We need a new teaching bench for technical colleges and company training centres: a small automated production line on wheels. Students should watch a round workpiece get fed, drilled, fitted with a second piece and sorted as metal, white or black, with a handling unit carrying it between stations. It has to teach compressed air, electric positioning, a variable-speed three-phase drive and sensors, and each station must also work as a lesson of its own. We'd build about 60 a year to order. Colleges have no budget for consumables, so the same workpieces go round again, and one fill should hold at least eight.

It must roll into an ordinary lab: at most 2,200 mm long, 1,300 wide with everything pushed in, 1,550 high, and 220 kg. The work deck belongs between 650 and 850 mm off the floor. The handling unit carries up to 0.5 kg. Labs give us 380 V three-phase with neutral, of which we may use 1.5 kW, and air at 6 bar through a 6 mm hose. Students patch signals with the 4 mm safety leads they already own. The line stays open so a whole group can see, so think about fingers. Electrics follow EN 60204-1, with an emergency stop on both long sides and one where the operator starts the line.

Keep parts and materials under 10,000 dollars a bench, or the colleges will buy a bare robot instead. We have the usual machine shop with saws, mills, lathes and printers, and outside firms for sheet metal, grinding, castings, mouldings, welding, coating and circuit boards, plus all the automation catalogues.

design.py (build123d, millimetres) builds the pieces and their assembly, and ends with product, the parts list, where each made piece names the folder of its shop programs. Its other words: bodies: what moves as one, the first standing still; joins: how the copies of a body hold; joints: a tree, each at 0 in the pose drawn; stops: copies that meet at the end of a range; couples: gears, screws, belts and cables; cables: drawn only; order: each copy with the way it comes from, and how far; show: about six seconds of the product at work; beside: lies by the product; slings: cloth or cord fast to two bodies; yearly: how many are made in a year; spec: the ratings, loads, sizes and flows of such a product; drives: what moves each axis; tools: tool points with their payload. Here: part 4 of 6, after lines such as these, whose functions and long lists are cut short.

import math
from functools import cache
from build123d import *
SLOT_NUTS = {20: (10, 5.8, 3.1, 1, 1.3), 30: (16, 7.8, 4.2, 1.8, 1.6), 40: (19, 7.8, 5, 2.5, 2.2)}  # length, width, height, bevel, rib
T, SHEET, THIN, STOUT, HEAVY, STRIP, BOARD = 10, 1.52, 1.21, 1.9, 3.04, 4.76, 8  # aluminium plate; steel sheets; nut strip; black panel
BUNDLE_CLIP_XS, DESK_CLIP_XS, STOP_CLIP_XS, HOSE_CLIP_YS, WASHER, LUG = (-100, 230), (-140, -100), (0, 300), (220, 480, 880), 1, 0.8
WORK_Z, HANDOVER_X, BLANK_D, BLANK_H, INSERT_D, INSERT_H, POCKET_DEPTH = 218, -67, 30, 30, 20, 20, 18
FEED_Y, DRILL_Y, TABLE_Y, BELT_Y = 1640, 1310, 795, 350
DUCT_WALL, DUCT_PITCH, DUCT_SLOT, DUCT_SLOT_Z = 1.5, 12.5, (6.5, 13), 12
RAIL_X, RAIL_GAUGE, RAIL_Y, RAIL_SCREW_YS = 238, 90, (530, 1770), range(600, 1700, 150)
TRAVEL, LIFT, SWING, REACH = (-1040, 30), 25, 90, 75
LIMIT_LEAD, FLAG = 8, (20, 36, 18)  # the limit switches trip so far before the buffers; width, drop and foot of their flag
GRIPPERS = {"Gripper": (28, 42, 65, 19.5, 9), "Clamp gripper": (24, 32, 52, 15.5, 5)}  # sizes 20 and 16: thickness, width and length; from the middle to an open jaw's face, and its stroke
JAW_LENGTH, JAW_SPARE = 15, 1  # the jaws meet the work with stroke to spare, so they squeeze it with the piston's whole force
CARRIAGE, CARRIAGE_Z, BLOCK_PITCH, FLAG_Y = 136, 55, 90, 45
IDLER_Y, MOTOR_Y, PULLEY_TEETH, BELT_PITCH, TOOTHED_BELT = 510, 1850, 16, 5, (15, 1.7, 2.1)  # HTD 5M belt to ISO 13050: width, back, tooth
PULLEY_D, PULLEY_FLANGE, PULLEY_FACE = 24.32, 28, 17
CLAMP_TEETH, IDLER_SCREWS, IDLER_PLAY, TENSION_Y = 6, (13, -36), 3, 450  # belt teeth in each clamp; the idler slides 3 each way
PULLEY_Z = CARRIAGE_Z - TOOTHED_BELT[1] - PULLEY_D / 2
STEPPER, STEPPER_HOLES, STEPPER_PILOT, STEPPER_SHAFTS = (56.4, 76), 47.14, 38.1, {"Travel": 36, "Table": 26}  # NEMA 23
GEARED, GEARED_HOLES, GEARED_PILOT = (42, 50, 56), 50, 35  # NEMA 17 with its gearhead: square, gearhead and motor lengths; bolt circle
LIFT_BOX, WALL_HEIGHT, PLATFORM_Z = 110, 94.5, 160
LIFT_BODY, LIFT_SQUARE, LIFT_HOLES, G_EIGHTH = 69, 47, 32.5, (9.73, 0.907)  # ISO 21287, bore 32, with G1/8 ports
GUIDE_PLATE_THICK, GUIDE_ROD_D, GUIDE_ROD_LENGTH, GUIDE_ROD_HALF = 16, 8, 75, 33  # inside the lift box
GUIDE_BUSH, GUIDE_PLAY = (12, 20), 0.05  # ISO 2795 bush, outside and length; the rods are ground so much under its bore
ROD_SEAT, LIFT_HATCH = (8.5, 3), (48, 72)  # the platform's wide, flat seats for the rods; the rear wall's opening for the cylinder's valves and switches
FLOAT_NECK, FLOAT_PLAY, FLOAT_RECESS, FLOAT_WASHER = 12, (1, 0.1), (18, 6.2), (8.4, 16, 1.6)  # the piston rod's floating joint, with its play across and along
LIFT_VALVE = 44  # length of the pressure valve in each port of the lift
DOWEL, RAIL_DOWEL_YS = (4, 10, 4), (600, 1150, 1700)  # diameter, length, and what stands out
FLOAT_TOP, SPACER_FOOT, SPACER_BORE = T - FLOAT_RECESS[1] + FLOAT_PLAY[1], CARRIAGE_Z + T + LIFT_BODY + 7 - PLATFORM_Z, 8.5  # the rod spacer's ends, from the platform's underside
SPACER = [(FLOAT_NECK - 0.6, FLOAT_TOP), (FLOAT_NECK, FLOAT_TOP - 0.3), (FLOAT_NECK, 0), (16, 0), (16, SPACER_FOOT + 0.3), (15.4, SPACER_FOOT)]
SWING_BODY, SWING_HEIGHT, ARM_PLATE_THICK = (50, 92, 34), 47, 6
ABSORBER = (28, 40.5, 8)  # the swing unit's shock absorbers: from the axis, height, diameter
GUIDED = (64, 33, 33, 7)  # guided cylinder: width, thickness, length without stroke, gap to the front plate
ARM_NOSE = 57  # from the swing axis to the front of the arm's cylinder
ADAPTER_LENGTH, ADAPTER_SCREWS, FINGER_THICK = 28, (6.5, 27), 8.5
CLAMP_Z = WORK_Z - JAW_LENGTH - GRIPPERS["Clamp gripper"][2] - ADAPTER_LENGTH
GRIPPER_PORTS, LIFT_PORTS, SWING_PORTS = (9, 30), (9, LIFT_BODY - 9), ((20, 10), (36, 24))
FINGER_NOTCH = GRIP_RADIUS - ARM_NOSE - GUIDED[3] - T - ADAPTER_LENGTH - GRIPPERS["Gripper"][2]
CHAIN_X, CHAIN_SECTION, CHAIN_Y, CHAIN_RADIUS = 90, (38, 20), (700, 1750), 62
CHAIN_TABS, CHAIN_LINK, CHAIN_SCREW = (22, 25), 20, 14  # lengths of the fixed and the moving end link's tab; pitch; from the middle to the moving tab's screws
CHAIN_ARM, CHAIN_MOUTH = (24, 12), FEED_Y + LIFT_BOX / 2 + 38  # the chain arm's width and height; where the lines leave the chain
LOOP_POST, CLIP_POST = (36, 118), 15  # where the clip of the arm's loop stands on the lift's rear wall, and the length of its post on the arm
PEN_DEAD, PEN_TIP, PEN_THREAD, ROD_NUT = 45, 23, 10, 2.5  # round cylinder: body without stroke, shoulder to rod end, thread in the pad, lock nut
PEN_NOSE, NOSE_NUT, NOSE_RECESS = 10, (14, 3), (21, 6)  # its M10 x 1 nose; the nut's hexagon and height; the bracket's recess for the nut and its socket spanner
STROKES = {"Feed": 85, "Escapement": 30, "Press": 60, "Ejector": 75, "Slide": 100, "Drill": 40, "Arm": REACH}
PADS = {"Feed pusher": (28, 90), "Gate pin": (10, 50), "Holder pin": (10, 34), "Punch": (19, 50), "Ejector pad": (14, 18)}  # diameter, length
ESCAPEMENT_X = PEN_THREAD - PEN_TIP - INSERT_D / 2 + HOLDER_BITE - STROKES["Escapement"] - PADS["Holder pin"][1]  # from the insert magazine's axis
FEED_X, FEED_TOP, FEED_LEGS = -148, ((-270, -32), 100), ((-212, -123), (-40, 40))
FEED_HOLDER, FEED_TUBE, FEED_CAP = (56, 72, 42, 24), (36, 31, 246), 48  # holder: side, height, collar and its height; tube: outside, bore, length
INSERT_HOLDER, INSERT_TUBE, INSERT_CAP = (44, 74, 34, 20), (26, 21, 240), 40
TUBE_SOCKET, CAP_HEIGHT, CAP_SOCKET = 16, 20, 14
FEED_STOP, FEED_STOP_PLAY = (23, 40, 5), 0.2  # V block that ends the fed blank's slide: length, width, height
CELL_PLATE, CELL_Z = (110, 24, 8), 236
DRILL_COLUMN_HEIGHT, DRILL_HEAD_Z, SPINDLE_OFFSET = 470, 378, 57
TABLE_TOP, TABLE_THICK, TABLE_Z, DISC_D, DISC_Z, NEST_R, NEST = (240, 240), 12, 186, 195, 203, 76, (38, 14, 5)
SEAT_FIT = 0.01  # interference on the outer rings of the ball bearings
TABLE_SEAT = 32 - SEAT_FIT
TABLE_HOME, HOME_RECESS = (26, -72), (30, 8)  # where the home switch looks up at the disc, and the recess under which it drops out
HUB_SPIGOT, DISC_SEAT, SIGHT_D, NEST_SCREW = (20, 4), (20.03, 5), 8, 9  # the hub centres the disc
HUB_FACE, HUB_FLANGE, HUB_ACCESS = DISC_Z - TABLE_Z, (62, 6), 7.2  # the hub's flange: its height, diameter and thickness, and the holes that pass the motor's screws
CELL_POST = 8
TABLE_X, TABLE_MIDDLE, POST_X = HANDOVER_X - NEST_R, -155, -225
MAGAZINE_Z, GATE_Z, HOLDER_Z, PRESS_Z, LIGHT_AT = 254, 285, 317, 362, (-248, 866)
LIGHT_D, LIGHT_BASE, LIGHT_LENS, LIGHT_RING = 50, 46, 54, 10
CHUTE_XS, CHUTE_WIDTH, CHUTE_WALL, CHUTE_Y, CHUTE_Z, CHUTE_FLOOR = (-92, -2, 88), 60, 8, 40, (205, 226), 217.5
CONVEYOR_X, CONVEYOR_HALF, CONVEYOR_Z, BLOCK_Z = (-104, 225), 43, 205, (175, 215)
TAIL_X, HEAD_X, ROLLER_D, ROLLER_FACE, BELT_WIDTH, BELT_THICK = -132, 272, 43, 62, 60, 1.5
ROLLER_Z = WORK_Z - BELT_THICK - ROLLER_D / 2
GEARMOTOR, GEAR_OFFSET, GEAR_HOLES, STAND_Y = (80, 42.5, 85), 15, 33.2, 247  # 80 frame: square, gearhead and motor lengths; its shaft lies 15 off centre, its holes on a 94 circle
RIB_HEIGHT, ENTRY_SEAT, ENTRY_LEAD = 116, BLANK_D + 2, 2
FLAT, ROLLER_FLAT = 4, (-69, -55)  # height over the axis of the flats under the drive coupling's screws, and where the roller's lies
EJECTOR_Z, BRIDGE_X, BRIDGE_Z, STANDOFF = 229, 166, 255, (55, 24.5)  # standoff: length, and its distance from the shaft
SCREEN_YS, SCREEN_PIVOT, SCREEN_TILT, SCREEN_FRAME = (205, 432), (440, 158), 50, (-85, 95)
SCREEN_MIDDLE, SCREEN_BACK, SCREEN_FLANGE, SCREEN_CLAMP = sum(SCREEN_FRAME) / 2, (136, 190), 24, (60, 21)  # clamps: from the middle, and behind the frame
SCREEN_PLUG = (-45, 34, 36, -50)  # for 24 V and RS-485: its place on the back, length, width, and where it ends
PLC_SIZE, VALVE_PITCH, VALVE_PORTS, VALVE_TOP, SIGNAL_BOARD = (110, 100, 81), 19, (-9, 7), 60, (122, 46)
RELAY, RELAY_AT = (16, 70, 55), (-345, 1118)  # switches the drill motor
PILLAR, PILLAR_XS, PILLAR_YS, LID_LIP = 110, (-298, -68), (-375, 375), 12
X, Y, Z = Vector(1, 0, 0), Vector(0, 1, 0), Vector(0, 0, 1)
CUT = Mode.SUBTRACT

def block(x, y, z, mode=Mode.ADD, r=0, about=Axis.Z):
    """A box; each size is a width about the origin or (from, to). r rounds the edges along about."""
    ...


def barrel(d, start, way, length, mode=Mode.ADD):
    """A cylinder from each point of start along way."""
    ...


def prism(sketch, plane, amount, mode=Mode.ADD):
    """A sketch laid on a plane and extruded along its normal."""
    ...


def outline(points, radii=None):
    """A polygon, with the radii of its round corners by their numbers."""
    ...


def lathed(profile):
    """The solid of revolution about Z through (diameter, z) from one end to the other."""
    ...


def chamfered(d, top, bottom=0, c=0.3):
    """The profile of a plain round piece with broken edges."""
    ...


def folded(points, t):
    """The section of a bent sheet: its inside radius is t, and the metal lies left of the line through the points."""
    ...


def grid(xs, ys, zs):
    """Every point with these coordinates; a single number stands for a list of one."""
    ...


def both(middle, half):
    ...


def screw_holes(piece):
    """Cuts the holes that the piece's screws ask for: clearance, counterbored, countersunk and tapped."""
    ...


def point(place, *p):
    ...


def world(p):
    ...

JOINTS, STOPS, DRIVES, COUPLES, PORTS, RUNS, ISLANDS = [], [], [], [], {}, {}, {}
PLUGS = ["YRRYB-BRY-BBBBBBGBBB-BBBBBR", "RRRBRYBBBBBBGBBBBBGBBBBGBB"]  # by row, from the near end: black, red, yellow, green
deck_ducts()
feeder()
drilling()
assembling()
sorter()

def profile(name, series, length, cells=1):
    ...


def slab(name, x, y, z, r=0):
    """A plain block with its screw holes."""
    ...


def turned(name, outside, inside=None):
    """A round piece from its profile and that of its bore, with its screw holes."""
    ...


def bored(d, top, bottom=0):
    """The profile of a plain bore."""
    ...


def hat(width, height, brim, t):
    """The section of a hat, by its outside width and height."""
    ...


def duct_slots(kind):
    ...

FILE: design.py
def make_earth_lug():
    with BuildPart() as lug:
        barrel(9, (0, 0, 0), Z, LUG)
        block((0, 14), 4, (0, LUG))
        barrel(5, (6, 0, 2.7), X, 8)
        screw_holes("Earth lug")
    return lug.part


def make_toothed_washer():
    return turned("Toothed washer", bored(14.2, WASHER))  # it spans a profile's slot; its cone and teeth are drawn flat


def make_cable_tie(d):
    r = d / 2
    with BuildPart() as tie:
        with BuildSketch():
            Circle(r + 1)
            Rectangle(r + 1, r + 1, align=Align.MAX)
            Circle(r, mode=CUT)
            Rectangle(r, r, align=Align.MAX, mode=CUT)
        extrude(amount=1.25, both=True)
        block(both(-r - 0.5, 2.5), (-r - 3.6, -r), 4.7, r=1, about=Axis.Y)  # head
    return tie.part


def make_drill_relay():
    with BuildPart() as relay:
        block(*RELAY[:2], (0, RELAY[2]), r=1)
        block(12, RELAY[1] + 20, (0, 3))
        screw_holes("Drill relay")
    return relay.part


def make_mains_plug():
    return turned("Mains plug", [(56, 135), (56, 100), (60, 98), (60, 50), (40, 20), (24, 15), (22, 0)])


def make_screen_stand():
    with BuildPart() as stand:
        prism(folded([(0, SCREEN_PIVOT[1] + 12), (0, 0), (26, 0)], HEAVY), Plane.YZ.offset(-23), 46)
        fillet(stand.edges().filter_by(Axis.Y).group_by(Axis.Z)[-1], 20)
        screw_holes("Screen stand")
    return stand.part


def make_screen_frame():
    half = (SCREEN_YS[1] - SCREEN_YS[0]) / 2 - HEAVY
    with BuildPart() as frame:
        prism(folded([(half, -SCREEN_FLANGE), (half, 0), (-half, 0), (-half, -SCREEN_FLANGE)], SHEET), Plane.YZ.offset(SCREEN_FRAME[0]), SCREEN_FRAME[1] - SCREEN_FRAME[0])
        block(both(SCREEN_MIDDLE, SCREEN_BACK[0] / 2 + 1), SCREEN_BACK[1] + 2, 10, CUT, r=2)
        screw_holes("Screen frame")
    return frame.part


def make_touch_screen():
    with BuildPart() as screen:
        block(164, 208, (0, 8), r=6)
        block(*SCREEN_BACK, (-30, 0), r=4)
        block(92, 158, (7, 8), CUT)
        for x in range(-50, 51, 10):
            block(both(x, 1.5), 120, (-30, -28), CUT)  # vents
        for s in (-1, 1):
            side = (s * (SCREEN_BACK[0] / 2 - 2.1), s * SCREEN_BACK[0] / 2)
            for y in range(-42, 43, 7):
                block(side, both(y, 1.5), (-26, -8), CUT)
            for y in both(0, SCREEN_CLAMP[0]):
                block(side, both(y, 6.1), (-SCREEN_CLAMP[1], 3.1 - SCREEN_CLAMP[1]), CUT)  # the clamps hook in here
    return screen.part


def make_screen_clamp():
    with BuildPart() as clamp:
        block((-2, 11), 12, (0, 3))
        barrel(4, (6, 0, 0), Z, 3, CUT)
    return clamp.part


def make_screen_plug():
    x, length, width, end = SCREEN_PLUG
    with BuildPart() as plug:
        block(both(x, length / 2), width, (end, -30), r=2)
    return plug.part


def make_screen_glass():
    return slab("Screen glass", 92, 158, (7, 7.8))


def make_air_regulator():
    with BuildPart() as regulator:
        block((0, 3), 28, (-110, 85))
        block((3, 45), 44, 40, r=4)
        barrel(30, (24, 0, 20), Z, 38)  # knob
        barrel(36, (45, 0, 0), X, 14)  # gauge
        barrel(13, (24, -36, 0), Y, 72)  # ports
        block((12, 36), (-36, -22), (4, 36), r=2)  # coil of the soft-start and dump valve
        barrel(6, (24, -36, 0), Y, 72, CUT)
        barrel(30, (24, 0, -20), Z, 9, CUT)
        screw_holes("Air regulator")
    return regulator.part


def make_filter_bowl():
    with BuildPart() as bowl:
        add(lathed([(30, -12), (30, -20), (34, -20), (34, -70), (24, -80), (8, -82), (8, -90)]).moved(Pos(24, 0, 0)))
    return bowl.part


# ---------------------------------------------------------------- Air actuators
def piston_room(d, bottom, top, ports=()):
    """Cuts a cylinder's bore, and a passage to its nearer end from each port (mouth, way in)."""
    barrel(d, (0, 0, bottom), Z, top - bottom, CUT)
    for mouth, way in ports:
        barrel(5, mouth, way, 4.5, CUT)
        inner = Vector(mouth) + way * 4
        across = Vector(0, 0, top - 1 if inner.Z > (top + bottom) / 2 else bottom + 1) + Vector(inner.X, inner.Y).normalized() * (d / 2 - 2) - inner
        barrel(1.5, inner, across, across.length, CUT)


def make_pen_cylinder(size):
    back = -PEN_DEAD - STROKES[size]
    with BuildPart() as cylinder:
        add(lathed([(PEN_NOSE - 0.6, 8), (PEN_NOSE, 7.7), (PEN_NOSE, 0), (18.5, 0), (18.5, -12), (17, -12), (17, back + 12), (18.5, back + 12), (18.5, back + 1), (16.5, back)]))
        piston_room(16, back + 12, -12, [((0, 9.25, z), -Y) for z in (-6, back + 6)])
        barrel(5.04, (0, 0, -12), Z, 20, CUT)
    return cylinder.part


def make_pen_rod(size):
    back = 12 - PEN_DEAD - STROKES[size]
    return turned("Rod", [(4.2, PEN_TIP), (5, PEN_TIP - 0.4), (5, back + PEN_DEAD - 24), (15.94, back + PEN_DEAD - 24), (15.94, back)])


def make_pen_switch(size):
    """A reed switch on a slit band, which a screw draws tight."""
    with BuildPart() as switch:
        block(8, (-15.5, -8), (-38, -16), r=1)
        barrel(18.6, (0, 0, -30), Z, 6)
        block(8, (7, 15.5), (-30, -24))
        barrel(17, (0, 0, -38), Z, 22, CUT)
        block(1, (7, 15.5), (-30, -24), CUT)
        screw_holes(f"{size} switch")
    return switch.part


def make_guided_cylinder(size):
    width, thick, dead, _ = GUIDED
    back = -dead - STROKES[size]
    with BuildPart() as cylinder:
        block(width, thick, (back, 0), r=1.5)
        piston_room(16, back + 6, -6, [((0, thick / 2, z), -Y) for z in (-8, back + 8)])
        barrel(8.04, (0, 0, -6), Z, 6, CUT)
        barrel(10.04, grid(both(0, 23), 0, back), Z, -back, CUT)
        for s in (-1, 1):
            for y in both(0, 8):
                block((s * (width / 2 - 3), s * width / 2), both(y, 2), (back, 0), CUT)  # grooves for the reed switches
            block(both(s * 23, 2), (thick / 2 - 4, thick / 2), (back, 0), CUT)
        screw_holes(f"{size} cylinder")
    return cylinder.part


def make_guided_rods(size):
    width, _, dead, gap = GUIDED
    back = -dead - STROKES[size]
    with BuildPart() as rods:
        block(width - 2, 25, (gap, gap + T), r=2)
        barrel(10, grid(both(0, 23), 0, back + 2), Z, gap - back - 2)
        add(lathed([(8, gap), (8, back + dead - 6), (15.94, back + dead - 6), (15.94, back + 6)]))
        screw_holes(f"{size} rods")
    return rods.part


def make_lift_cylinder():
    with BuildPart() as cylinder:
        block(LIFT_SQUARE, LIFT_SQUARE, (0, LIFT_BODY), r=4)
        piston_room(32, 16, 16 + 12 + LIFT, [((0, LIFT_SQUARE / 2, z), -Y) for z in LIFT_PORTS])
        barrel(G_EIGHTH[0], grid(0, LIFT_SQUARE / 2, LIFT_PORTS), -Y, 6, CUT)
        barrel(12.04, (0, 0, 30), Z, LIFT_BODY, CUT)
        screw_holes("Lift cylinder")
    return cylinder.part


def make_lift_rod():
    return turned("Lift rod", [(11.4, LIFT_BODY + 7), (12, LIFT_BODY + 6.7), (12, 28), (31.94, 28), (31.94, 16)])


def swing_pivot(play):
    return [(20 + play, SWING_BODY[2] + 0.1), (20 + play, 20 + play), (26 + play, 20 + play), (26 + play, 8 - play)]


def make_swing_unit():
    width, length, height = SWING_BODY
    with BuildPart() as unit:
        block(width, length, (0, height), r=1.5)
        add(lathed(swing_pivot(0.05)), mode=CUT)
        for s in (-1, 1):
            block(width + 2, both(s * (length / 2 - 8.5), 0.3), (height - 0.6, height), CUT)  # end caps
            barrel(8, (s * 13, -length / 2, 17), -Y, 14)  # stop screws, with their nuts
            with BuildSketch(Plane.XZ.offset(length / 2)):
                with Locations((s * 13, 17)):
                    RegularPolygon(7, 6)
            extrude(amount=5)
            block((s * 20, s * 35), (26, 36), (height - 2, SWING_HEIGHT - 1))
            barrel(ABSORBER[2], (s * ABSORBER[0], 4.05, ABSORBER[1]), Y, 48)
        barrel(5, [(width / 2, y, z) for y, z in SWING_PORTS], -X, 4.5, CUT)
        screw_holes("Swing unit")
    return unit.part


def make_swing_table():
    with BuildPart() as table:
        add(lathed([(44, SWING_HEIGHT), (45, SWING_HEIGHT - 0.5), (45, SWING_BODY[2] + 0.1), *swing_pivot(0)]))
        lug, z = (-ABSORBER[0] - 4, -20), both(ABSORBER[1], 4)  # one lug meets a shock absorber at each end of the swing
        block(lug, 8, z)
        block(8, lug, z)
        screw_holes("Swing table")
    return table.part


def jaw_slider(face, y, play, mode):
    block(11 + play, y, (face - 6 - play, face - 3 + play), mode)
    block(8 + play, y, (face - 3, face + 1), mode)


def make_gripper(kind):
    thick, width, length, half, _ = GRIPPERS[kind]
    with BuildPart() as hand:
        block(thick, width, (0, length - 7), r=2)
        block(14, 2 * half + 10, (length - 7, length))
        for s in (-1, 1):
            jaw_slider(length, (s * 1, s * (half + 4)), 0.05, CUT)
            block((s * (thick / 2 - 3), s * thick / 2), 4, (0, length - 7), CUT)  # grooves for the reed switch
        barrel(5, grid(0, width / 2, GRIPPER_PORTS), -Y, 4.5, CUT)
        screw_holes(kind)
    return hand.part


def make_gripper_jaw(kind):
    *_, length, half, stroke = GRIPPERS[kind]
    with BuildPart() as jaw:
        jaw_slider(length, (1 + stroke, half + 4), 0, Mode.ADD)
        block(8, (half, half + 4), (length, length + JAW_LENGTH), CUT)
        block(8, (half - 5, half), (length, length + JAW_LENGTH))
        screw_holes(f"{kind} jaw")
    return jaw.part


def make_throttle():
    with BuildPart() as throttle:
        add(lathed([(4, 25), (5, 24), (5, 21), (2.5, 21), (2.5, 17), (7, 17), (7, 15), (9.5, 15), (9.5, 0), (5, 0), (5, -4)]))
        barrel(8.5, (0, 0, 9), X, 17)
        barrel(4, (7, 0, 9), X, 10, CUT)
    return throttle.part


def make_lift_valve(name):
    """A straight valve in a port of the lift; its sleeve sets the speed."""
    mouth = LIFT_VALVE
    return turned(name, [(8, mouth), (8, mouth - 2), (12, mouth - 2), (12, mouth - 8), (16, mouth - 8), (16, 8), (14, 8), (14, 0), (G_EIGHTH[0], 0), (G_EIGHTH[0], -5)],
                  [(4, mouth), (4, mouth - 12), (3, mouth - 12), (3, -5)])


def make_port_plug():
    return turned("Port plug", [(8, 1), (8, 0), (6.03, 0), (6.03, -9), (5, -10)])


def make_grip_check_valve():
    """Both lines of the gripper enter in front and leave on top; the opening one lifts the check valve in the other."""
    with BuildPart() as valve:
        block((-18, 16), 24, (0, 50), r=2)
        block(12, 52, (0, 3))
        barrel(10, grid(VALVE_PORTS, 0, 50), Z, VALVE_TOP - 50)
        barrel(4, grid(VALVE_PORTS, 0, 45), Z, VALVE_TOP, CUT)
        barrel(4, grid(VALVE_PORTS, -12, 30), Y, 8, CUT)
        barrel(8, (16, 0, 25), X, 5)  # hand release
        screw_holes("Grip check valve")
    return valve.part


# ---------------------------------------------------------------- Manipulator
def make_travel_rail():
    length, shaft = RAIL_Y[1] - RAIL_Y[0], CARRIAGE_Z - 20 - T
    half = [(20, 0), (20, 4), (9.25, 4), (4, shaft - 6)]
    with BuildPart() as rail:
        with BuildSketch(Plane.XZ):
            Polygon(*half, *((-x, z) for x, z in half[::-1]), align=None)
            with Locations((0, shaft)):
                Circle(8)
        extrude(amount=-length)
        screw_holes("Travel rail")
    return rail.part


def open_below():
    prism(outline([(0, -16), (-13, -35), (13, -35)]), Plane.XZ.offset(-23), 46, CUT)


def make_ball_block():
    with BuildPart() as housing:
        block(45, 45, (-33, 0), r=1, about=Axis.Y)
        barrel(28, (0, -22.5, -20), Y, 45, CUT)
        open_below()
        screw_holes("Ball block")
    return housing.part


def make_ball_bush():
    with BuildPart() as bush:
        barrel(28, (0, -22.5, -20), Y, 45)
        barrel(16.04, (0, -22.5, -20), Y, 45, CUT)
        open_below()
    return bush.part


def make_carriage_plate():
    return slab("Carriage plate", CARRIAGE, CARRIAGE, (0, T))


def make_belt_clamp():
    (width, back, tooth), length = TOOTHED_BELT, CLAMP_TEETH * BELT_PITCH + 2
    with BuildPart() as clamp:
        block(42, (0, length), (-11, 0))
        block(width + 0.4, (0, length), (0.2 - back, 0), CUT)  # squeezes the belt's back by 0.2
        with BuildSketch():
            with Locations((0, length / 2)), GridLocations(0, BELT_PITCH, 1, CLAMP_TEETH):
                SlotOverall(width + 3.6, 3.2)  # HTD 5M teeth lie here
        extrude(amount=-back - tooth, mode=CUT)
        screw_holes("Belt clamp")
    return clamp.part


def make_home_flag():
    width, drop, foot = FLAG
    with BuildPart() as flag:
        prism(folded([(0, 0), (drop, 0), (drop, foot)], STOUT), Plane.YZ.offset(-width / 2), width)
        screw_holes("Home flag")
    return flag.part


def make_lift_front_wall():
    return slab("Lift front wall", LIFT_BOX, (0, WALL_HEIGHT), (0, T))


def make_lift_rear_wall():
    with BuildPart() as wall:
        block(LIFT_BOX, (0, WALL_HEIGHT), (0, T))
        block(LIFT_HATCH[0], (-10, LIFT_HATCH[1]), (0, T), CUT, r=6)
        screw_holes("Lift rear wall")
    return wall.part


def make_lift_side_wall():
    return slab("Lift side wall", LIFT_BOX - 2 * T, (0, WALL_HEIGHT), (0, T))


def make_guide_plate():
    with BuildPart() as plate:
        block(LIFT_BOX - 2 * T, LIFT_BOX - 2 * T, (0, GUIDE_PLATE_THICK))
        barrel(18, (0, 0, 0), Z, GUIDE_PLATE_THICK, CUT)
        barrel(GUIDE_BUSH[0], grid(both(0, GUIDE_ROD_HALF), both(0, GUIDE_ROD_HALF), 0), Z, GUIDE_PLATE_THICK, CUT)
        screw_holes("Guide plate")
    return plate.part


def make_guide_bush():
    """It is pressed in on a sizing mandrel, which leaves its bore at 8 H7."""
    outside, length = GUIDE_BUSH
    return turned("Guide bush", chamfered(outside + 0.03, 0, -length, c=0.5), bored(GUIDE_ROD_D, 0, -length))


ROD_THREAD = (4, 0.7, 10, 12)  # diameter, pitch, depth of the thread and of its hole


def threaded(d, pitch, deep, drilled, start=0, way=1):
    """The profile of a blind tapped hole on the axis."""
    core = round(d - pitch, 1)
    return [(size, start + way * z) for size, z in ((d, 0), (d, deep), (core, deep), (core, drilled), (0, drilled + 0.3 * core))]


def make_guide_rod():
    return turned("Guide rod", chamfered(GUIDE_ROD_D - GUIDE_PLAY, GUIDE_ROD_LENGTH, c=0.5), threaded(*ROD_THREAD, GUIDE_ROD_LENGTH, -1))


def make_rod_spacer():
    return turned("Rod spacer", SPACER, bored(SPACER_BORE, SPACER[0][1], SPACER[-1][1]))


def make_float_washer():
    bore, outside, thick = FLOAT_WASHER
    return turned("Float washer", bored(outside, thick), bored(bore, thick))


def make_platform():
    with BuildPart() as platform:
        block(LIFT_BOX, LIFT_BOX, (0, T))
        barrel(ROD_SEAT[0], grid(both(0, GUIDE_ROD_HALF), both(0, GUIDE_ROD_HALF), 0), Z, ROD_SEAT[1], CUT)
        screw_holes("Platform")
    return platform.part


def make_arm_plate():
    return slab("Arm plate", (-ARM_NOSE, GUIDED[2] + REACH - ARM_NOSE), GUIDED[0], (0, ARM_PLATE_THICK))


def make_gripper_adapter():
    with BuildPart() as adapter:
        block(25, GUIDED[0] - 2, (0, 8), r=3)
        block(24, 32, (8, ADAPTER_LENGTH), r=3)
        screw_holes("Gripper adapter")
    return adapter.part


def notch_y(kind):
    """Where the work's axis lies from a jaw's face when the jaws hold it."""
    *_, half, stroke = GRIPPERS[kind]
    return stroke - JAW_SPARE - half


def make_finger():
    tip = FINGER_NOTCH + 23
    with BuildPart() as finger:
        prism(outline([(0, 0.5), (FINGER_THICK, 0.5), (FINGER_THICK, tip), (3, tip), (0, tip - 8)]), Plane.YZ.offset(-6), 12)
        barrel(BLANK_D, (-6, notch_y("Gripper"), FINGER_NOTCH), X, 12, CUT)
        screw_holes("Finger")
    return finger.part


def make_chain_arm():
    return slab("Chain arm", (CHAIN_X - RAIL_X - 19, -20), (0, CHAIN_ARM[0]), (0, CHAIN_ARM[1]))


def make_cable_chain():
    (width, height), run = CHAIN_SECTION, CHAIN_Y[1] - CHAIN_Y[0]
    top, end = height / 2 + 2 * CHAIN_RADIUS, CHAIN_MOUTH - CHAIN_Y[0]

    def band(half):
        with BuildSketch() as side:
            with BuildLine():
                Polyline((run, top + half), (end, top + half), (end, top - half), (run, top - half))
                RadiusArc((run, top - half), (run, height / 2 + half), CHAIN_RADIUS - half)
                Polyline((run, height / 2 + half), (0, height / 2 + half), (0, height / 2 - half), (run, height / 2 - half))
                RadiusArc((run, height / 2 - half), (run, top + half), -CHAIN_RADIUS - half)
            make_face()
        return side.sketch

    with BuildPart() as chain:
        prism(band(height / 2), Plane.YZ.offset(-width / 2), width)
        prism(band(height / 2 - 2), Plane.YZ.offset(3 - width / 2), width - 6, CUT)
        turn = math.degrees(CHAIN_LINK / CHAIN_RADIUS)
        links = [Pos(0, y, 0) for y in range(run, 10, -CHAIN_LINK)] + [Pos(0, run, height / 2 + CHAIN_RADIUS) * Rot(turn * k, 0, 0) * Pos(0, 0, -height / 2 - CHAIN_RADIUS) for k in range(1, int(180 / turn) + 1)]
        gap = Solid.make_box(width - 6, 5, 2, Plane((3 - width / 2, -2.5, height - 1)))  # where two links' lids overlap
        seams = [Solid.make_box(1.6, 0.8, height + 2, Plane((x - 0.8, -0.4, -1))) for x in both(0, width / 2)]  # between their side plates
        add([cut.moved(link) for link in links for cut in (gap, *seams)], mode=CUT)
        block(width, (-CHAIN_TABS[0], 0), (0, 2))
        block(width, (end - CHAIN_TABS[1], end), (top + height / 2 - 2, top + height / 2))
        screw_holes("Cable chain")
    return chain.part


STEPPER_ROOM = [(8.04, 1.6), (8.04, -5), (20, -5), (20, -15.04), (8.04, -15.04), (8.04, -30)]


def make_travel_motor():
    side, length = STEPPER
    with BuildPart() as motor:
        block(side, side, (-length, 0), r=4)
        for p in grid(both(0, side / 2), both(0, side / 2), 0):
            block(both(p.X, 9.5), both(p.Y, 9.5), (-length, -5), CUT, r=4)
        barrel(STEPPER_PILOT, (0, 0, 0), Z, 1.6)
        add(lathed(STEPPER_ROOM), mode=CUT)
        screw_holes("Travel motor")
    return motor.part


def make_table_motor():
    side, gearhead, length = GEARED
    with BuildPart() as motor:
        block(side, side, (-5, 0), r=2)
        barrel(side - 1, (0, 0, 0), -Z, gearhead)
        block(side, side, (-gearhead - length, -gearhead), r=6)
        barrel(GEARED_PILOT, (0, 0, 0), Z, 1.6)
        add(lathed(STEPPER_ROOM), mode=CUT)
        screw_holes("Table motor")
    return motor.part


def make_stepper_shaft(name):
    tip = STEPPER_SHAFTS[name]
    with BuildPart() as shaft:
        add(lathed([(7.4, tip), (8, tip - 0.3), (8, -5.02), (19.9, -5.02), (19.9, -15.02), (8, -15.02), (8, -29.9)]))
        block((3.5, 5), 8, (tip - 20, tip), CUT)
    return shaft.part


def make_motor_mount():
    with BuildPart() as mount:
        block(60, (-29, PULLEY_Z - T), (0, 8))
        barrel(STEPPER_PILOT + 0.1, (0, 0, 0), Z, 8, CUT)
        screw_holes("Motor mount")
    return mount.part


def toothed_wheel(bottom):
    """Adds an HTD 5M wheel between its flanges."""
    top = bottom + PULLEY_FACE + 3
    add(lathed([(PULLEY_FLANGE, top), (PULLEY_FLANGE, top - 1.5), (PULLEY_D, top - 1.5), (PULLEY_D, bottom + 1.5), (PULLEY_FLANGE, bottom + 1.5), (PULLEY_FLANGE, bottom)]))
    barrel(3.1, [X.rotate(Axis.Z, 360 * k / PULLEY_TEETH) * (PULLEY_D / 2 - 0.6) + Z * (bottom + 1.5) for k in range(PULLEY_TEETH)], Z, PULLEY_FACE, CUT)


def make_travel_pulley():
    with BuildPart() as pulley:
        toothed_wheel(8)
        barrel(17, (0, 0, 0), Z, 8)
        barrel(8.02, (0, 0, 0), Z, 28, CUT)
        screw_holes("Travel pulley")
    return pulley.part


def make_idler_wheel():
    with BuildPart() as wheel:
        toothed_wheel(1)
        barrel(10.04, (0, 0, 0), Z, 22, CUT)
    return wheel.part


def make_idler_sleeve():
    return turned("Idler sleeve", [(14, 22), (14, 21.03), (10, 21.03), (10, 0.97), (14, 0.97), (14, 0)])


def make_idler_block():
    with BuildPart() as fork:
        block(42, (-28, 17), (0, 32))
        block(22, (-17, 30), (0, 32), CUT, r=5.5)
        screw_holes("Idler block")
    return fork.part


def make_idler_foot():
    with BuildPart() as foot:
        block(42, (-44, 17), (0, T))
        with BuildSketch():
            with Locations(*((x, IDLER_SCREWS[1]) for x in both(0, IDLER_SCREWS[0]))):
                SlotOverall(5.6 + 2 * IDLER_PLAY, 5.6, rotation=90)
        extrude(amount=T, mode=CUT)
        screw_holes("Idler foot")
    return foot.part


def make_tension_block():
    return slab("Tension block", 30, (0, 12), (0, 40))


def make_end_stop():
    return slab("End stop", 12, (0, 36), (0, 42))


def make_buffer():
    return turned("Buffer", [(8, 5), (10, 4), (10, 0), (4, 0), (4, -6)])


def make_toothed_belt():
    (width, back, _), span = TOOTHED_BELT, MOTOR_Y - IDLER_Y
    with BuildPart() as belt:
        with BuildSketch(Plane.YZ):
            with Locations((span / 2, 0)):
                SlotCenterToCenter(span, PULLEY_D + 2 * back)
                SlotCenterToCenter(span, PULLEY_D, mode=CUT)  # only the belt's back is drawn, without its teeth
        extrude(amount=width / 2, both=True)
    return belt.part


def make_proximity_switch(name):
    with BuildPart() as switch:
        block((-14, 14), 18, (0, 16), r=1.5)
        screw_holes(name)
    return switch.part


def make_photocell(name):
    with BuildPart() as cell:
        block((-6, 27), 11, (-12, 0), r=1.5)
        screw_holes(name)
    return cell.part


# ---------------------------------------------------------------- Feeder
def make_feeder_leg():
    return profile("Feeder leg", 20, WORK_Z - 2 * T)


def make_feeder_tie():
    return profile("Feeder tie", 20, FEED_LEGS[0][1] - FEED_LEGS[0][0] - 20)


def make_feeder_top():
    return slab("Feeder top", tuple(x - FEED_X for x in FEED_TOP[0]), FEED_TOP[1], (0, T))


def make_feed_stop():
    (length, width, height), slope = FEED_STOP, math.tan(math.radians(30))
    apex = (BLANK_D / 2 + FEED_STOP_PLAY) / math.cos(math.radians(30))
    front, wing = 10, (apex - 10) / slope
    with BuildPart() as stop:
        extrude(outline([(front, -width / 2), (front + length, -width / 2), (front + length, width / 2), (front, width / 2), (front, wing), (apex, 0), (front, -wing)], {5: 6}), height)
        screw_holes("Feed stop")
    return stop.part


def make_feed_bracket():
    return slab("Feed bracket", 40, (-15.5, 15), (0, T))


def holder(name, sizes, tube, window, tunnel=0):
    """A magazine's foot: a block with a collar for the tube, a sight slot and, for the feeder, a tunnel for the pusher."""
    side, height, collar, rise = sizes
    with BuildPart() as foot:
        block(side, side, (0, height))
        barrel(collar, (0, 0, height), Z, rise)
        barrel(tube[1], (0, 0, 0), Z, height + rise, CUT)
        barrel(tube[0] + 0.1, (0, 0, height + rise), -Z, TUBE_SOCKET, CUT)
        with BuildSketch(Plane.XZ):
            with Locations((0, sum(window) / 2)):
                SlotOverall(window[1] - window[0], 11, rotation=90)
        extrude(amount=side / 2, mode=CUT)
        if tunnel:
            block(side, tunnel, (0, tunnel), CUT)
        screw_holes(name)
    return foot.part


def make_feed_holder():
    return holder("Feed holder", FEED_HOLDER, FEED_TUBE, (8, 66), BLANK_H + 1)


def make_insert_holder():
    return holder("Insert holder", INSERT_HOLDER, INSERT_TUBE, (10, 66))


def magazine_tube(outside, bore, length):
    return turned("Tube", bored(outside, length), bored(bore, length))


def make_feed_tube():
    return magazine_tube(*FEED_TUBE)


def make_insert_tube():
    return magazine_tube(*INSERT_TUBE)


def magazine_cap(side, tube):
    with BuildPart() as cap:
        block(side, side, (0, CAP_HEIGHT), r=0.2 * side)
        add(lathed([(tube[1], CAP_HEIGHT), (tube[1], CAP_SOCKET), (tube[0] + 0.1, CAP_SOCKET), (tube[0] + 0.1, 0)]), mode=CUT)
    return cap.part


def make_feed_cap():
    return magazine_cap(FEED_CAP, FEED_TUBE)


def make_insert_cap():
    return magazine_cap(INSERT_CAP, INSERT_TUBE)


PAD_THREAD = (5, 0.8, PEN_THREAD + 1.3, PEN_THREAD + 2.6)


def pad_profile(name):
    d, length = PADS[name]
    return [(d - 3, length), (d, length - 1.5), (d, 0.3), (d - 0.6, 0)]


def pad(name):
    """What a round cylinder carries on its rod's thread."""
    return turned(name, pad_profile(name), threaded(*PAD_THREAD))


def make_feed_pusher():
    return pad("Feed pusher")


def make_gate_pin():
    return pad("Gate pin")


def make_holder_pin():
    return pad("Holder pin")


def make_punch():
    return pad("Punch")


def make_ejector_pad():
    return pad("Ejector pad")


def make_shelf_sensor():
    with BuildPart() as sensor:
        add(lathed([(12, 9), (12, 0), (16, 0), (16, -18)]))
        block(20, 14, (-55, -18), r=2)
    return sensor.part


BLANK, INSERT, POCKET_D = chamfered(BLANK_D, BLANK_H, c=0.5), chamfered(INSERT_D, INSERT_H, c=1), INSERT_D + 1
LEAD_IN = 1.5  # at the mouths of the blank's pocket and of the nests


def pocket(d, top, floor):
    return [(d + 2 * LEAD_IN, top), (d, top - LEAD_IN), (d, floor)]


def make_blank():
    return turned("Blank", BLANK, pocket(POCKET_D, BLANK_H, BLANK_H - POCKET_DEPTH))


def make_insert():
    return turned("Insert", INSERT)


# ---------------------------------------------------------------- Drilling station
def make_slide_post():
    return slab("Slide post", 24, GUIDED[0], (0, CLAMP_Z - T - 4))


def make_clamp_jaw():
    with BuildPart() as jaw:
        block(24, (0, FINGER_THICK), (0.5, JAW_LENGTH + 10))
        barrel(BLANK_D, (0, notch_y("Clamp gripper"), JAW_LENGTH), Z, 10, CUT)
        screw_holes("Clamp jaw")
    return jaw.part


def make_drill_column():
    return profile("Drill column", 20, DRILL_COLUMN_HEIGHT)


def make_cell_plate():
    return slab("Cell plate", *CELL_PLATE[:2], (0, CELL_PLATE[2]))


def make_drill_back():
    return slab("Drill back", 110, (0, DRILL_COLUMN_HEIGHT + T - DRILL_HEAD_Z), (0, T))


def make_drill_mount():
    with BuildPart() as mount:
        with BuildSketch():
            with Locations((-(SPINDLE_OFFSET + 12.5) / 2, 0)):
                Rectangle(SPINDLE_OFFSET + 12.5, 42)
            Circle(21)
        extrude(amount=12)
        barrel(42, (0, 0, 0), Z, 35)
        barrel(28.05, (0, 0, 0), Z, 35, CUT)
        screw_holes("Drill mount")
    return mount.part


def rotor_room(d, top):
    """The profile of the room in a bought drive for its shaft, which a collar holds."""
    return [(d + 0.04, top), (d + 0.04, top - 6), (d + 6.04, top - 6), (d + 6.04, top - 12.04)]


def rotor(d, tip, top):
    return [(d - 0.6, tip), (d, tip - 0.3), (d, top - 6.02), (d + 6, top - 6.02), (d + 6, top - 12.02)]


def upside_down(profile):
    return [(d, -z) for d, z in profile]


def make_drill_motor():
    return turned("Drill motor", [(10, 137), (26, 135), (28, 133), (28, 80), (27, 79.5), (28, 79), (28, 0.5), (27, 0)], upside_down(rotor_room(4, 0)))


def make_drill_motor_shaft():
    with BuildPart() as shaft:
        add(lathed(upside_down(rotor(4, 18, 0))))
        block((1.5, 3), 4, (-18, -8), CUT)
    return shaft.part


def make_chuck():
    return turned("Chuck", [(20, 0), (23, -2), (23, -22), (20, -23), (20, -31), (8, -41), (4, -41), (4, -59.8), (0, -61)], bored(4.02, 0, -8))


# ---------------------------------------------------------------- Assembly station
def make_table_leg():
    return profile("Table leg", 20, TABLE_Z - TABLE_THICK - T)


def make_table_top():
    with BuildPart() as top:
        block(both(TABLE_MIDDLE - TABLE_X, TABLE_TOP[0] / 2), TABLE_TOP[1], (0, TABLE_THICK))
        pilot, seat = GEARED_PILOT + 0.1, TABLE_THICK - 7  # seat for bearing 6804
        add(lathed([(TABLE_SEAT, TABLE_THICK), (TABLE_SEAT, seat), (28, seat), (28, 2), (pilot, 2), (pilot, 0)]), mode=CUT)
        screw_holes("Table top")
    return top.part


HUB = [(HUB_SPIGOT[0] - 1, HUB_FACE + HUB_SPIGOT[1]), (HUB_SPIGOT[0], HUB_FACE + HUB_SPIGOT[1] - 0.5), (HUB_SPIGOT[0], HUB_FACE),
       (HUB_FLANGE[0] - 0.6, HUB_FACE), (HUB_FLANGE[0], HUB_FACE - 0.3), (HUB_FLANGE[0], HUB_FACE - HUB_FLANGE[1]),
       (30, HUB_FACE - HUB_FLANGE[1]), (30, 1), (23, 1), (23, 0), (20.01, 0), (20.01, -6.5), (19, -7)]
HUB_BORE, NEST_BORE = 8.03, BLANK_D + 0.4


def make_table_hub():
    return turned("Table hub", HUB, bored(HUB_BORE, HUB[0][1], HUB[-1][1]))


def make_disc():
    with BuildPart() as disc:
        add(lathed(chamfered(DISC_D, T)))
        barrel(DISC_SEAT[0], (0, 0, 0), Z, DISC_SEAT[1], CUT)
        barrel(HOME_RECESS[0], TABLE_HOME, Z, HOME_RECESS[1], CUT)
        screw_holes("Disc")
    return disc.part


def make_nest():
    return turned("Nest", chamfered(*NEST[:2]), pocket(NEST_BORE, NEST[1], NEST[2]) + bored(SIGHT_D, NEST[2]))

ANVIL = chamfered(24, DISC_Z - TABLE_Z - 0.2)


def make_anvil():
    return turned("Anvil", ANVIL)


def make_magazine_post():
    return profile("Magazine post", 20, MAGAZINE_Z - TABLE_Z, 3)


def make_press_post():
    return profile("Press post", 20, PRESS_Z - TABLE_Z, 3)


def make_magazine_plate():
    with BuildPart() as plate:
        block((ESCAPEMENT_X + T, 24), (-53, 24), (0, T))
        barrel(INSERT_TUBE[1], (0, 0, 0), Z, T, CUT)
        screw_holes("Magazine plate")
    return plate.part


def make_escapement_plate():
    return slab("Escapement plate", 32, (MAGAZINE_Z - GATE_Z, HOLDER_Z - GATE_Z + 15), (0, T))


def make_press_plate():
    return slab("Press plate", (-95, 16), (-22, 53), (0, T))


def make_sensor_bracket():
    with BuildPart() as bracket:
        prism(outline([(0, 0), (0, 132), (-CELL_POST, 132), (-CELL_POST, CELL_POST), (-29, CELL_POST), (-29, 0)], {3: 3.5}), Plane.YZ.offset(-7), 14)
        screw_holes("Sensor bracket")
    return bracket.part


def make_light_base():
    return turned("Light base", chamfered(LIGHT_D, LIGHT_BASE, c=1), bored(8.5, 30))


def make_light_ring():
    return turned("Light ring", chamfered(LIGHT_D, LIGHT_RING, c=0.5))


def make_light_cap():
    return turned("Light cap", [(LIGHT_D - 12, 13), (LIGHT_D - 3, 12), (LIGHT_D, 10), (LIGHT_D, 0)])


def make_light_lens():
    with BuildPart() as lens:
        add(lathed([(LIGHT_D - 1 - 1.2 * (k % 2), LIGHT_LENS * (1 - k / 18)) for k in range(19)]))  # ribbed
        barrel(LIGHT_D - 6, (0, 0, 0), Z, LIGHT_LENS, CUT)
    return lens.part


# ---------------------------------------------------------------- Sorter
def make_conveyor_leg():
    return profile("Conveyor leg", 20, BLOCK_Z[0] - T)


def make_conveyor_rail():
    return profile("Conveyor rail", 20, CONVEYOR_X[1] - CONVEYOR_X[0])


def make_belt_bed():
    length, between = CONVEYOR_X[1] - CONVEYOR_X[0], 2 * CONVEYOR_HALF - 20
    with BuildPart() as bed:
        block(length, between + 11, (0, 6))
        block(length, between - 0.2, (6, WORK_Z - BELT_THICK - CONVEYOR_Z + 3))
    return bed.part


def end_block(rail_end, outer):
    """Adds the body of a conveyor's end block, with the tongue that is screwed under the rail."""
    half, tongue = (BLOCK_Z[1] - BLOCK_Z[0]) / 2, rail_end + math.copysign(32, rail_end)
    prism(outline([(outer, -half), (rail_end, -half), (rail_end, -10), (tongue, -10), (tongue, 0), (rail_end, 0), (rail_end, half), (outer, half)], {0: 4, 2: 3.5, 7: 4}), Plane.XY, 20)
    barrel(7, (rail_end, 3.4, 0), Z, 20, CUT)  # relief for the rail's corner


def make_tail_block():
    with BuildPart() as holder:
        end_block(CONVEYOR_X[0] - TAIL_X, -44)
        with BuildSketch():
            SlotOverall(22, 10.1)  # the axle slides 6 each way, to tension and steer the belt
        extrude(amount=20, mode=CUT)
        screw_holes("Tail block")
    return holder.part


def head_block(name, seat):
    with BuildPart() as holder:
        end_block(CONVEYOR_X[1] - HEAD_X, 31)
        barrel(ROLLER_BORE, (0, 0, 0), Z, 20, CUT)
        barrel(ROLLER_SEAT[0], (0, 0, seat), Z, ROLLER_SEAT[1], CUT)
        screw_holes(name)
    return holder.part


def make_head_block_front():
    return head_block("Head block front", 0)


def make_head_block_rear():
    return head_block("Head block rear", 12)


def mirrored(half):
    """A whole profile from its upper half."""
    return [*half, *((d, -z) for d, z in half[::-1])]


ROLLER_SEAT, ROLLER_BORE = (26 - SEAT_FIT, 8), 22  # for bearing 6000
DRUM = mirrored([(ROLLER_D - 1, ROLLER_FACE / 2), (ROLLER_D, ROLLER_FACE / 2 - 0.5)])
TAIL_AXLE = mirrored([(9, CONVEYOR_HALF + 10), (10.01, CONVEYOR_HALF + 9.5), (10.01, ROLLER_FACE / 2 - 8), (13, ROLLER_FACE / 2 - 8)])
HEAD_ROLLER = [(9, 88), (10.01, 87.5), (10.01, CONVEYOR_HALF - 10), (13, CONVEYOR_HALF - 10), (13, ROLLER_FACE / 2), *DRUM,
               (13, -ROLLER_FACE / 2), (13, 10 - CONVEYOR_HALF), (10.01, 10 - CONVEYOR_HALF), (10.01, -68.5), (9, -69)]


def make_tail_roller():
    seat, deep = ROLLER_SEAT
    return turned("Tail roller", DRUM, mirrored([(seat, ROLLER_FACE / 2), (seat, ROLLER_FACE / 2 - deep), (ROLLER_BORE, ROLLER_FACE / 2 - deep)]))


def make_tail_axle():
    return turned("Tail axle", TAIL_AXLE)


def make_axle_shim():
    return turned("Axle shim", bored(14, 2), bored(10.1, 2))


def make_head_roller():
    with BuildPart() as roller:
        add(lathed(HEAD_ROLLER))
        block(12, (-6, -FLAT), ROLLER_FLAT, CUT)
    return roller.part


def make_conveyor_belt():
    span = HEAD_X - TAIL_X
    with BuildPart() as belt:
        with BuildSketch(Plane.XZ):
            with Locations((span / 2, 0)):
                SlotCenterToCenter(span, ROLLER_D + 2 * BELT_THICK)
                SlotCenterToCenter(span, ROLLER_D, mode=CUT)
        extrude(amount=BELT_WIDTH / 2, both=True)
    return belt.part


def make_entry_guide():
    half, mouth = CONVEYOR_HALF + 10, ENTRY_SEAT / 2
    side = [(60, half), (-18, half), (-18, mouth + 7), (-6, mouth), (0, mouth)]
    with BuildPart() as guide:
        extrude(outline([*((x, -y) for x, y in side[::-1]), *side]), 11)
        barrel(ENTRY_SEAT, (0, 0, 0), Z, 11, CUT)
        add(lathed([(ENTRY_SEAT + 2 * ENTRY_LEAD, 11), (ENTRY_SEAT - 2, 10 - ENTRY_LEAD)]), mode=CUT)  # leads the work in
        block(200, 2 * CONVEYOR_HALF - 20, (0, 4), CUT)  # room for the belt
        screw_holes("Entry guide")
    return guide.part


def make_sensor_bridge():
    with BuildPart() as bridge:
        prism(hat(72, BRIDGE_Z - BLOCK_Z[1], 17, SHEET), Plane.YZ.offset(-21), 42)
        screw_holes("Sensor bridge")
    return bridge.part


def make_metal_sensor():
    return turned("Metal sensor", chamfered(12, 14, -22))


def make_metal_sensor_tail():
    return turned("Metal sensor tail", [(10, -22), (10, -29), (6, -33)])


def make_ejector_bracket():
    return slab("Ejector bracket", 24, (CONVEYOR_Z - 8 - EJECTOR_Z, 13), (0, T))


def make_chute():
    length, half, height = BELT_Y - CONVEYOR_HALF - 10 - CHUTE_Y, CHUTE_WIDTH / 2, CHUTE_Z[1] - CHUTE_Z[0]
    inner = half - CHUTE_WALL
    with BuildPart() as chute:
        block(CHUTE_WIDTH, (T, length), (0, height))  # the post closes its end
        block(CHUTE_WIDTH, (length, length + 20), (BLOCK_Z[1] - CHUTE_Z[0], CHUTE_FLOOR - CHUTE_Z[0]))  # this tongue bridges the conveyor's rail, 0.5 under the belt
        for s in (-1, 1):  # the walls' tips lead the work in
            prism(outline([(s * half, length), (s * half, length + 10), (s * (half - 1.5), length + 10), (s * inner, length)][::s]), Plane.XY.offset(BLOCK_Z[1] - CHUTE_Z[0]), CHUTE_Z[1] - BLOCK_Z[1])
        block(2 * inner, (0, length + 30), (CHUTE_FLOOR - CHUTE_Z[0], height), CUT)
        screw_holes("Chute")
    return chute.part


def make_chute_post():
    return slab("Chute post", CHUTE_WIDTH, (0, CHUTE_Z[1] - T), (0, T))


def make_corner_bracket():
    with BuildPart() as bracket:
        prism(outline([(0, 0), (0, -28), (3, -28), (28, -3), (28, 0)]), Plane.YZ.offset(-10), 20)
        block(16, (3, 28), (-28, -3), CUT)
        screw_holes("Corner bracket")
    return bracket.part


def make_stand_foot():
    return slab("Stand foot", GEARMOTOR[0], (-58, T), (0, T))


def make_motor_stand():
    with BuildPart() as stand:
        block(GEARMOTOR[0], (2 * T - ROLLER_Z, GEARMOTOR[0] / 2 - GEAR_OFFSET), (0, T))
        barrel(32, (0, 0, 0), Z, T, CUT)
        screw_holes("Motor stand")
    return stand.part


def make_stand_rib():
    with BuildPart() as rib:
        extrude(outline([(0, 0), (0, RIB_HEIGHT), (-14, RIB_HEIGHT), (-55, 18), (-55, 0)]), T)
        screw_holes("Stand rib")
    return rib.part


def make_gearmotor():
    side, gearhead, motor = GEARMOTOR
    middle, flange, back = Pos(0, -GEAR_OFFSET, 0), -gearhead - 8, -gearhead - motor
    with BuildPart() as drive:
        for z in ((-gearhead, 0), (flange, -gearhead - 0.5)):
            block(side, both(-GEAR_OFFSET, side / 2), z, r=6)
        add(lathed([(76, -gearhead), (76, back + 5), (73, back + 1.5), (68, back), (54, back), (53, back + 0.8), (48, back + 0.8), (47, back), (38, back), (38, back + 1), (0, back + 1)]).moved(middle))
        for y in (-30.5, 30.5):  # the end shield's screws
            add(lathed([(5.5, back), (5, back - 1), (3, back - 1.7)]).moved(middle * Pos(0, y, 0)))
        barrel(3, [point(middle, X.rotate(Axis.Z, 10 * k + 5) * 38 + Z * (back + 14)) for k in range(36)], Z, motor - 26)  # cooling ribs
        barrel(30, (0, 0, 0), Z, 3)
        add(lathed(rotor_room(10, 3)), mode=CUT)
        screw_holes("Gearmotor")
    return drive.part


def make_gearmotor_shaft():
    with BuildPart() as shaft:
        add(lathed(rotor(10, 32, 3)))
        block(10, (FLAT, 6), (7, 32), CUT)
    return shaft.part


def make_gearmotor_end_cap():
    with BuildPart() as cap:
        barrel(38, (0, -GEAR_OFFSET, -sum(GEARMOTOR[1:]) + 1), -Z, 1.5)
    return cap.part


def make_coupling():
    return turned("Coupling", chamfered(25, 26, c=0.5), bored(10.03, 26))


def make_encoder_coupling():
    return turned("Encoder coupling", chamfered(25, 26, c=0.5), [*bored(6.03, 26, 14), *bored(10.03, 14)])


def standoff(name, length):
    with BuildPart() as post:
        with BuildSketch():
            RegularPolygon(3.5, 6, major_radius=False)
        extrude(amount=length)
        barrel(4, (0, 0, 0), -Z, 6)
        screw_holes(name)
    return post.part


def make_standoff():
    return standoff("Standoff", STANDOFF[0])


def make_clip_post():
    return standoff("Clip post", CLIP_POST)


def make_lid_pillar():
    return standoff("Lid pillar", PILLAR)


def make_encoder_plate():
    with BuildPart() as plate:
        block(2 * STANDOFF[1] + 13, 42, (0, 6), r=4)
        barrel(20.1, (0, 0, 0), Z, 6, CUT)
        screw_holes("Encoder plate")
    return plate.part


def make_encoder():
    return turned("Encoder", [(35, 36), (38, 34.5), (38, 0), (20, 0), (20, -5)], upside_down(rotor_room(6, 5)))


def make_encoder_shaft():
    return turned("Encoder shaft", upside_down(rotor(6, 20, 5)))


# ---------------------------------------------------------------- Standard parts
def hexagon_socket(across, top, depth):
    with BuildSketch(Plane.XY.offset(top)) as socket:
        RegularPolygon(across / 2, 6, major_radius=False)
    extrude(socket.sketch, -depth, mode=CUT)


def make_screw(name):
    kind, d, length = name.split()[0], *map(int, name.split("M")[-1].split("x"))
    cap, button, tall = {3: (5.5, 5.7, 1.65), 4: (7, 7.6, 2.2), 5: (8.5, 9.5, 2.75), 6: (10, 10.5, 3.3), 8: (13, 14, 4.4)}[d]
    head = {"Cap": [(0.9 * cap, d), (cap, 0.9 * d), (cap, 0), (d, 0)], "Button": [(0.42 * button, tall), (0.72 * button, 0.75 * tall), (0.91 * button, 0.4 * tall), (button, 0.15 * tall), (button, 0), (d, 0)],
            "Countersunk": [(2.24 * d, 0), (d, -0.62 * d)], "Set": [(d, 0)]}[kind]
    across = {"Cap": {3: 2.5, 4: 3, 5: 4, 6: 5}, "Set": {3: 1.5, 4: 2}}.get(kind, {3: 2, 4: 2.5, 5: 3, 6: 4, 8: 5})[d]
    with BuildPart() as screw:
        add(lathed([*head, (d, 0.12 * d - length), (0.77 * d, -length)]))
        hexagon_socket(across, head[0][1], 0.4 * d)
    return screw.part


def make_nut(d, across, height):
    with BuildPart() as nut:
        with BuildSketch():
            RegularPolygon(across / 2, 6, major_radius=False)
            Circle(d / 2, mode=CUT)
        extrude(amount=height)
        add(lathed(chamfered(1.2 * across, height, c=0.1 * across)), mode=Mode.INTERSECT)
    return nut.part


def make_dowel():
    return turned("Dowel", chamfered(*DOWEL[:2], c=0.1 * DOWEL[0]))


def make_slot_nut(series, d):
    length, width, high, bevel, rib = SLOT_NUTS[series]
    plan = lambda span: outline([(-width / 2, -span / 2), (width / 2, -span / 2), (width / 2, span / 2), (-width / 2, span / 2)], {0: 0.45 * width, 2: 0.45 * width})
    half = [(length / 2 - bevel, -high), (length / 2, bevel - high), (length / 2, 0)]
    with BuildPart() as nut:
        prism(outline([*half, *((-y, z) for y, z in half[::-1])]), Plane.YZ.offset(-width / 2), width)
        prism(plan(length), Plane.XY, -high, Mode.INTERSECT)
        prism(plan(width), Plane.XY, rib)
        barrel(d, (0, 0, -high), Z, high + rib, CUT)
    return nut.part


def make_bearing_ring(size, outer):
    # balls, cage and seals are drawn as part of the outer ring
    bore, race, outside, width = {6000: (10, 15.1, 26, 8), 6804: (20, 23.8, 32, 7)}[size]
    return turned("Ring", chamfered(outside, width), bored(race + 0.02, width)) if outer else turned("Ring", bored(race, width), bored(bore, width))


# ---------------------------------------------------------------- Tubes and wires
ORANGE, BLUE, BLACK, RED, GREY, EARTH = "#e8702a plastic", "#2f93dc plastic", "black rubber", "#8c1f22 plastic", "#b4b4ae plastic", "#9ab82a plastic"
BROWN, NEUTRAL = "#6b4230 plastic", "#8cc0ec plastic"
TUBE, HOSE, CORE, WIRE, SINGLE, LOOM, CORD, MAINS = 4, 6, 2, 2.5, 3, 4, 6, 9
CABLES, LUGS = [], []
# The outer row of sockets, from the near end: each has a patch lead to the master PLC
PATCHED = ("logic", "valves", "0 V", "bus A", "bus B", "pulse", "direction", "status", *(f"reed {k}" for k in range(7)), *(f"switch {k}" for k in range(3)), *(f"coil {k}" for k in range(8)))
MASTER_INPUTS = range(PATCHED.index("status"), PATCHED.index("coil 0"))
# The inner row's plugs are bridged into two chains: the sensors' 24 V, and a return that starts at the outer row's 0 V
SENSOR_SOCKETS = range(10, 20)
COMMONS = {"sensors": SENSOR_SOCKETS, "return": [n for n, letter in enumerate(PLUGS[0]) if letter != "-" and n not in SENSOR_SOCKETS]}


def cable(d, colour, *marks):
    """A cable round these corners, each as wide as there is room for. Among them, a name is the body that holds the next corners, and a number their largest radius."""
    body, bend, corners = "frame", 65, []
    for mark in marks:
        if isinstance(mark, str):
            body = mark
        elif isinstance(mark, (int, float)):
            bend = mark
        elif not corners or (Vector(mark) - corners[-1][1]).length > 0.1:
            corners.append((body, Vector(mark), bend))
    legs = [b[1] - a[1] for a, b in zip(corners, corners[1:])]
    turns = [0, *(math.tan(math.radians(a.get_angle(b)) / 2) for a, b in zip(legs, legs[1:])), 0]
    through = [(*corners[0][:2], legs[0])]
    for k, (body, p, bend) in enumerate(corners[1:-1], 1):
        radius = min(bend, legs[k - 1].length / (turns[k - 1] + turns[k] or 1), legs[k].length / (turns[k] + turns[k + 1] or 1))
        u, v = legs[k - 1].normalized(), legs[k].normalized()
        crown = [(body, p + (v - u).normalized() * radius * (math.hypot(1, turns[k]) - 1), u + v)] if radius * turns[k] > 15 else []
        through += [(body, p - u * radius * turns[k], u), *crown, (body, p + v * radius * turns[k], v)]
    through.append((*corners[-1][:2], legs[-1]))
    through = [now for now, before in zip(through, [None, *through]) if not before or (now[1] - before[1]).length > 0.5]
    CABLES.append({"d": d, "finish": colour, "through": [[body, world(p), [round(v, 4) + 0.0 for v in way.normalized()]] for body, p, way in through]})


def strand(corners, shift):
    """The corners of one line of a bundle whose middle goes round these corners; shift: from the middle to the line, square to the first leg."""
    ways = [(b - a).normalized() for a, b in zip(corners, corners[1:])]
    line = [corners[0] + shift]
    for p, u, v in zip(corners[1:], ways, [*ways[1:], ways[-1]]):
        line.append(line[-1] + u * ((p - line[-1]).dot(u + v) / u.dot(u + v)))
    return line


def slot_in(duct, near, lane=0):
    """The middle of a duct, at its slot nearest to a point; lane is the height over the slot's middle."""
    kind, start, way = RUNS[duct]
    return start + way * min(duct_slots(kind), key=lambda s: abs(s - (Vector(near) - start).dot(way))) + Z * (DUCT_SLOT_Z + lane)


def ducted(duct, near, lane=0, gap=24):
    """The corners by which a cable enters a duct from the side of a point. They hold its bends clear of the slot."""
    middle, across = slot_in(duct, near, lane), Z.cross(RUNS[duct][2])
    return [middle + across * math.copysign(gap, (Vector(near) - middle).dot(across)), middle]


def lane_of(k):
    return 2.5 * (k % 4) - 4
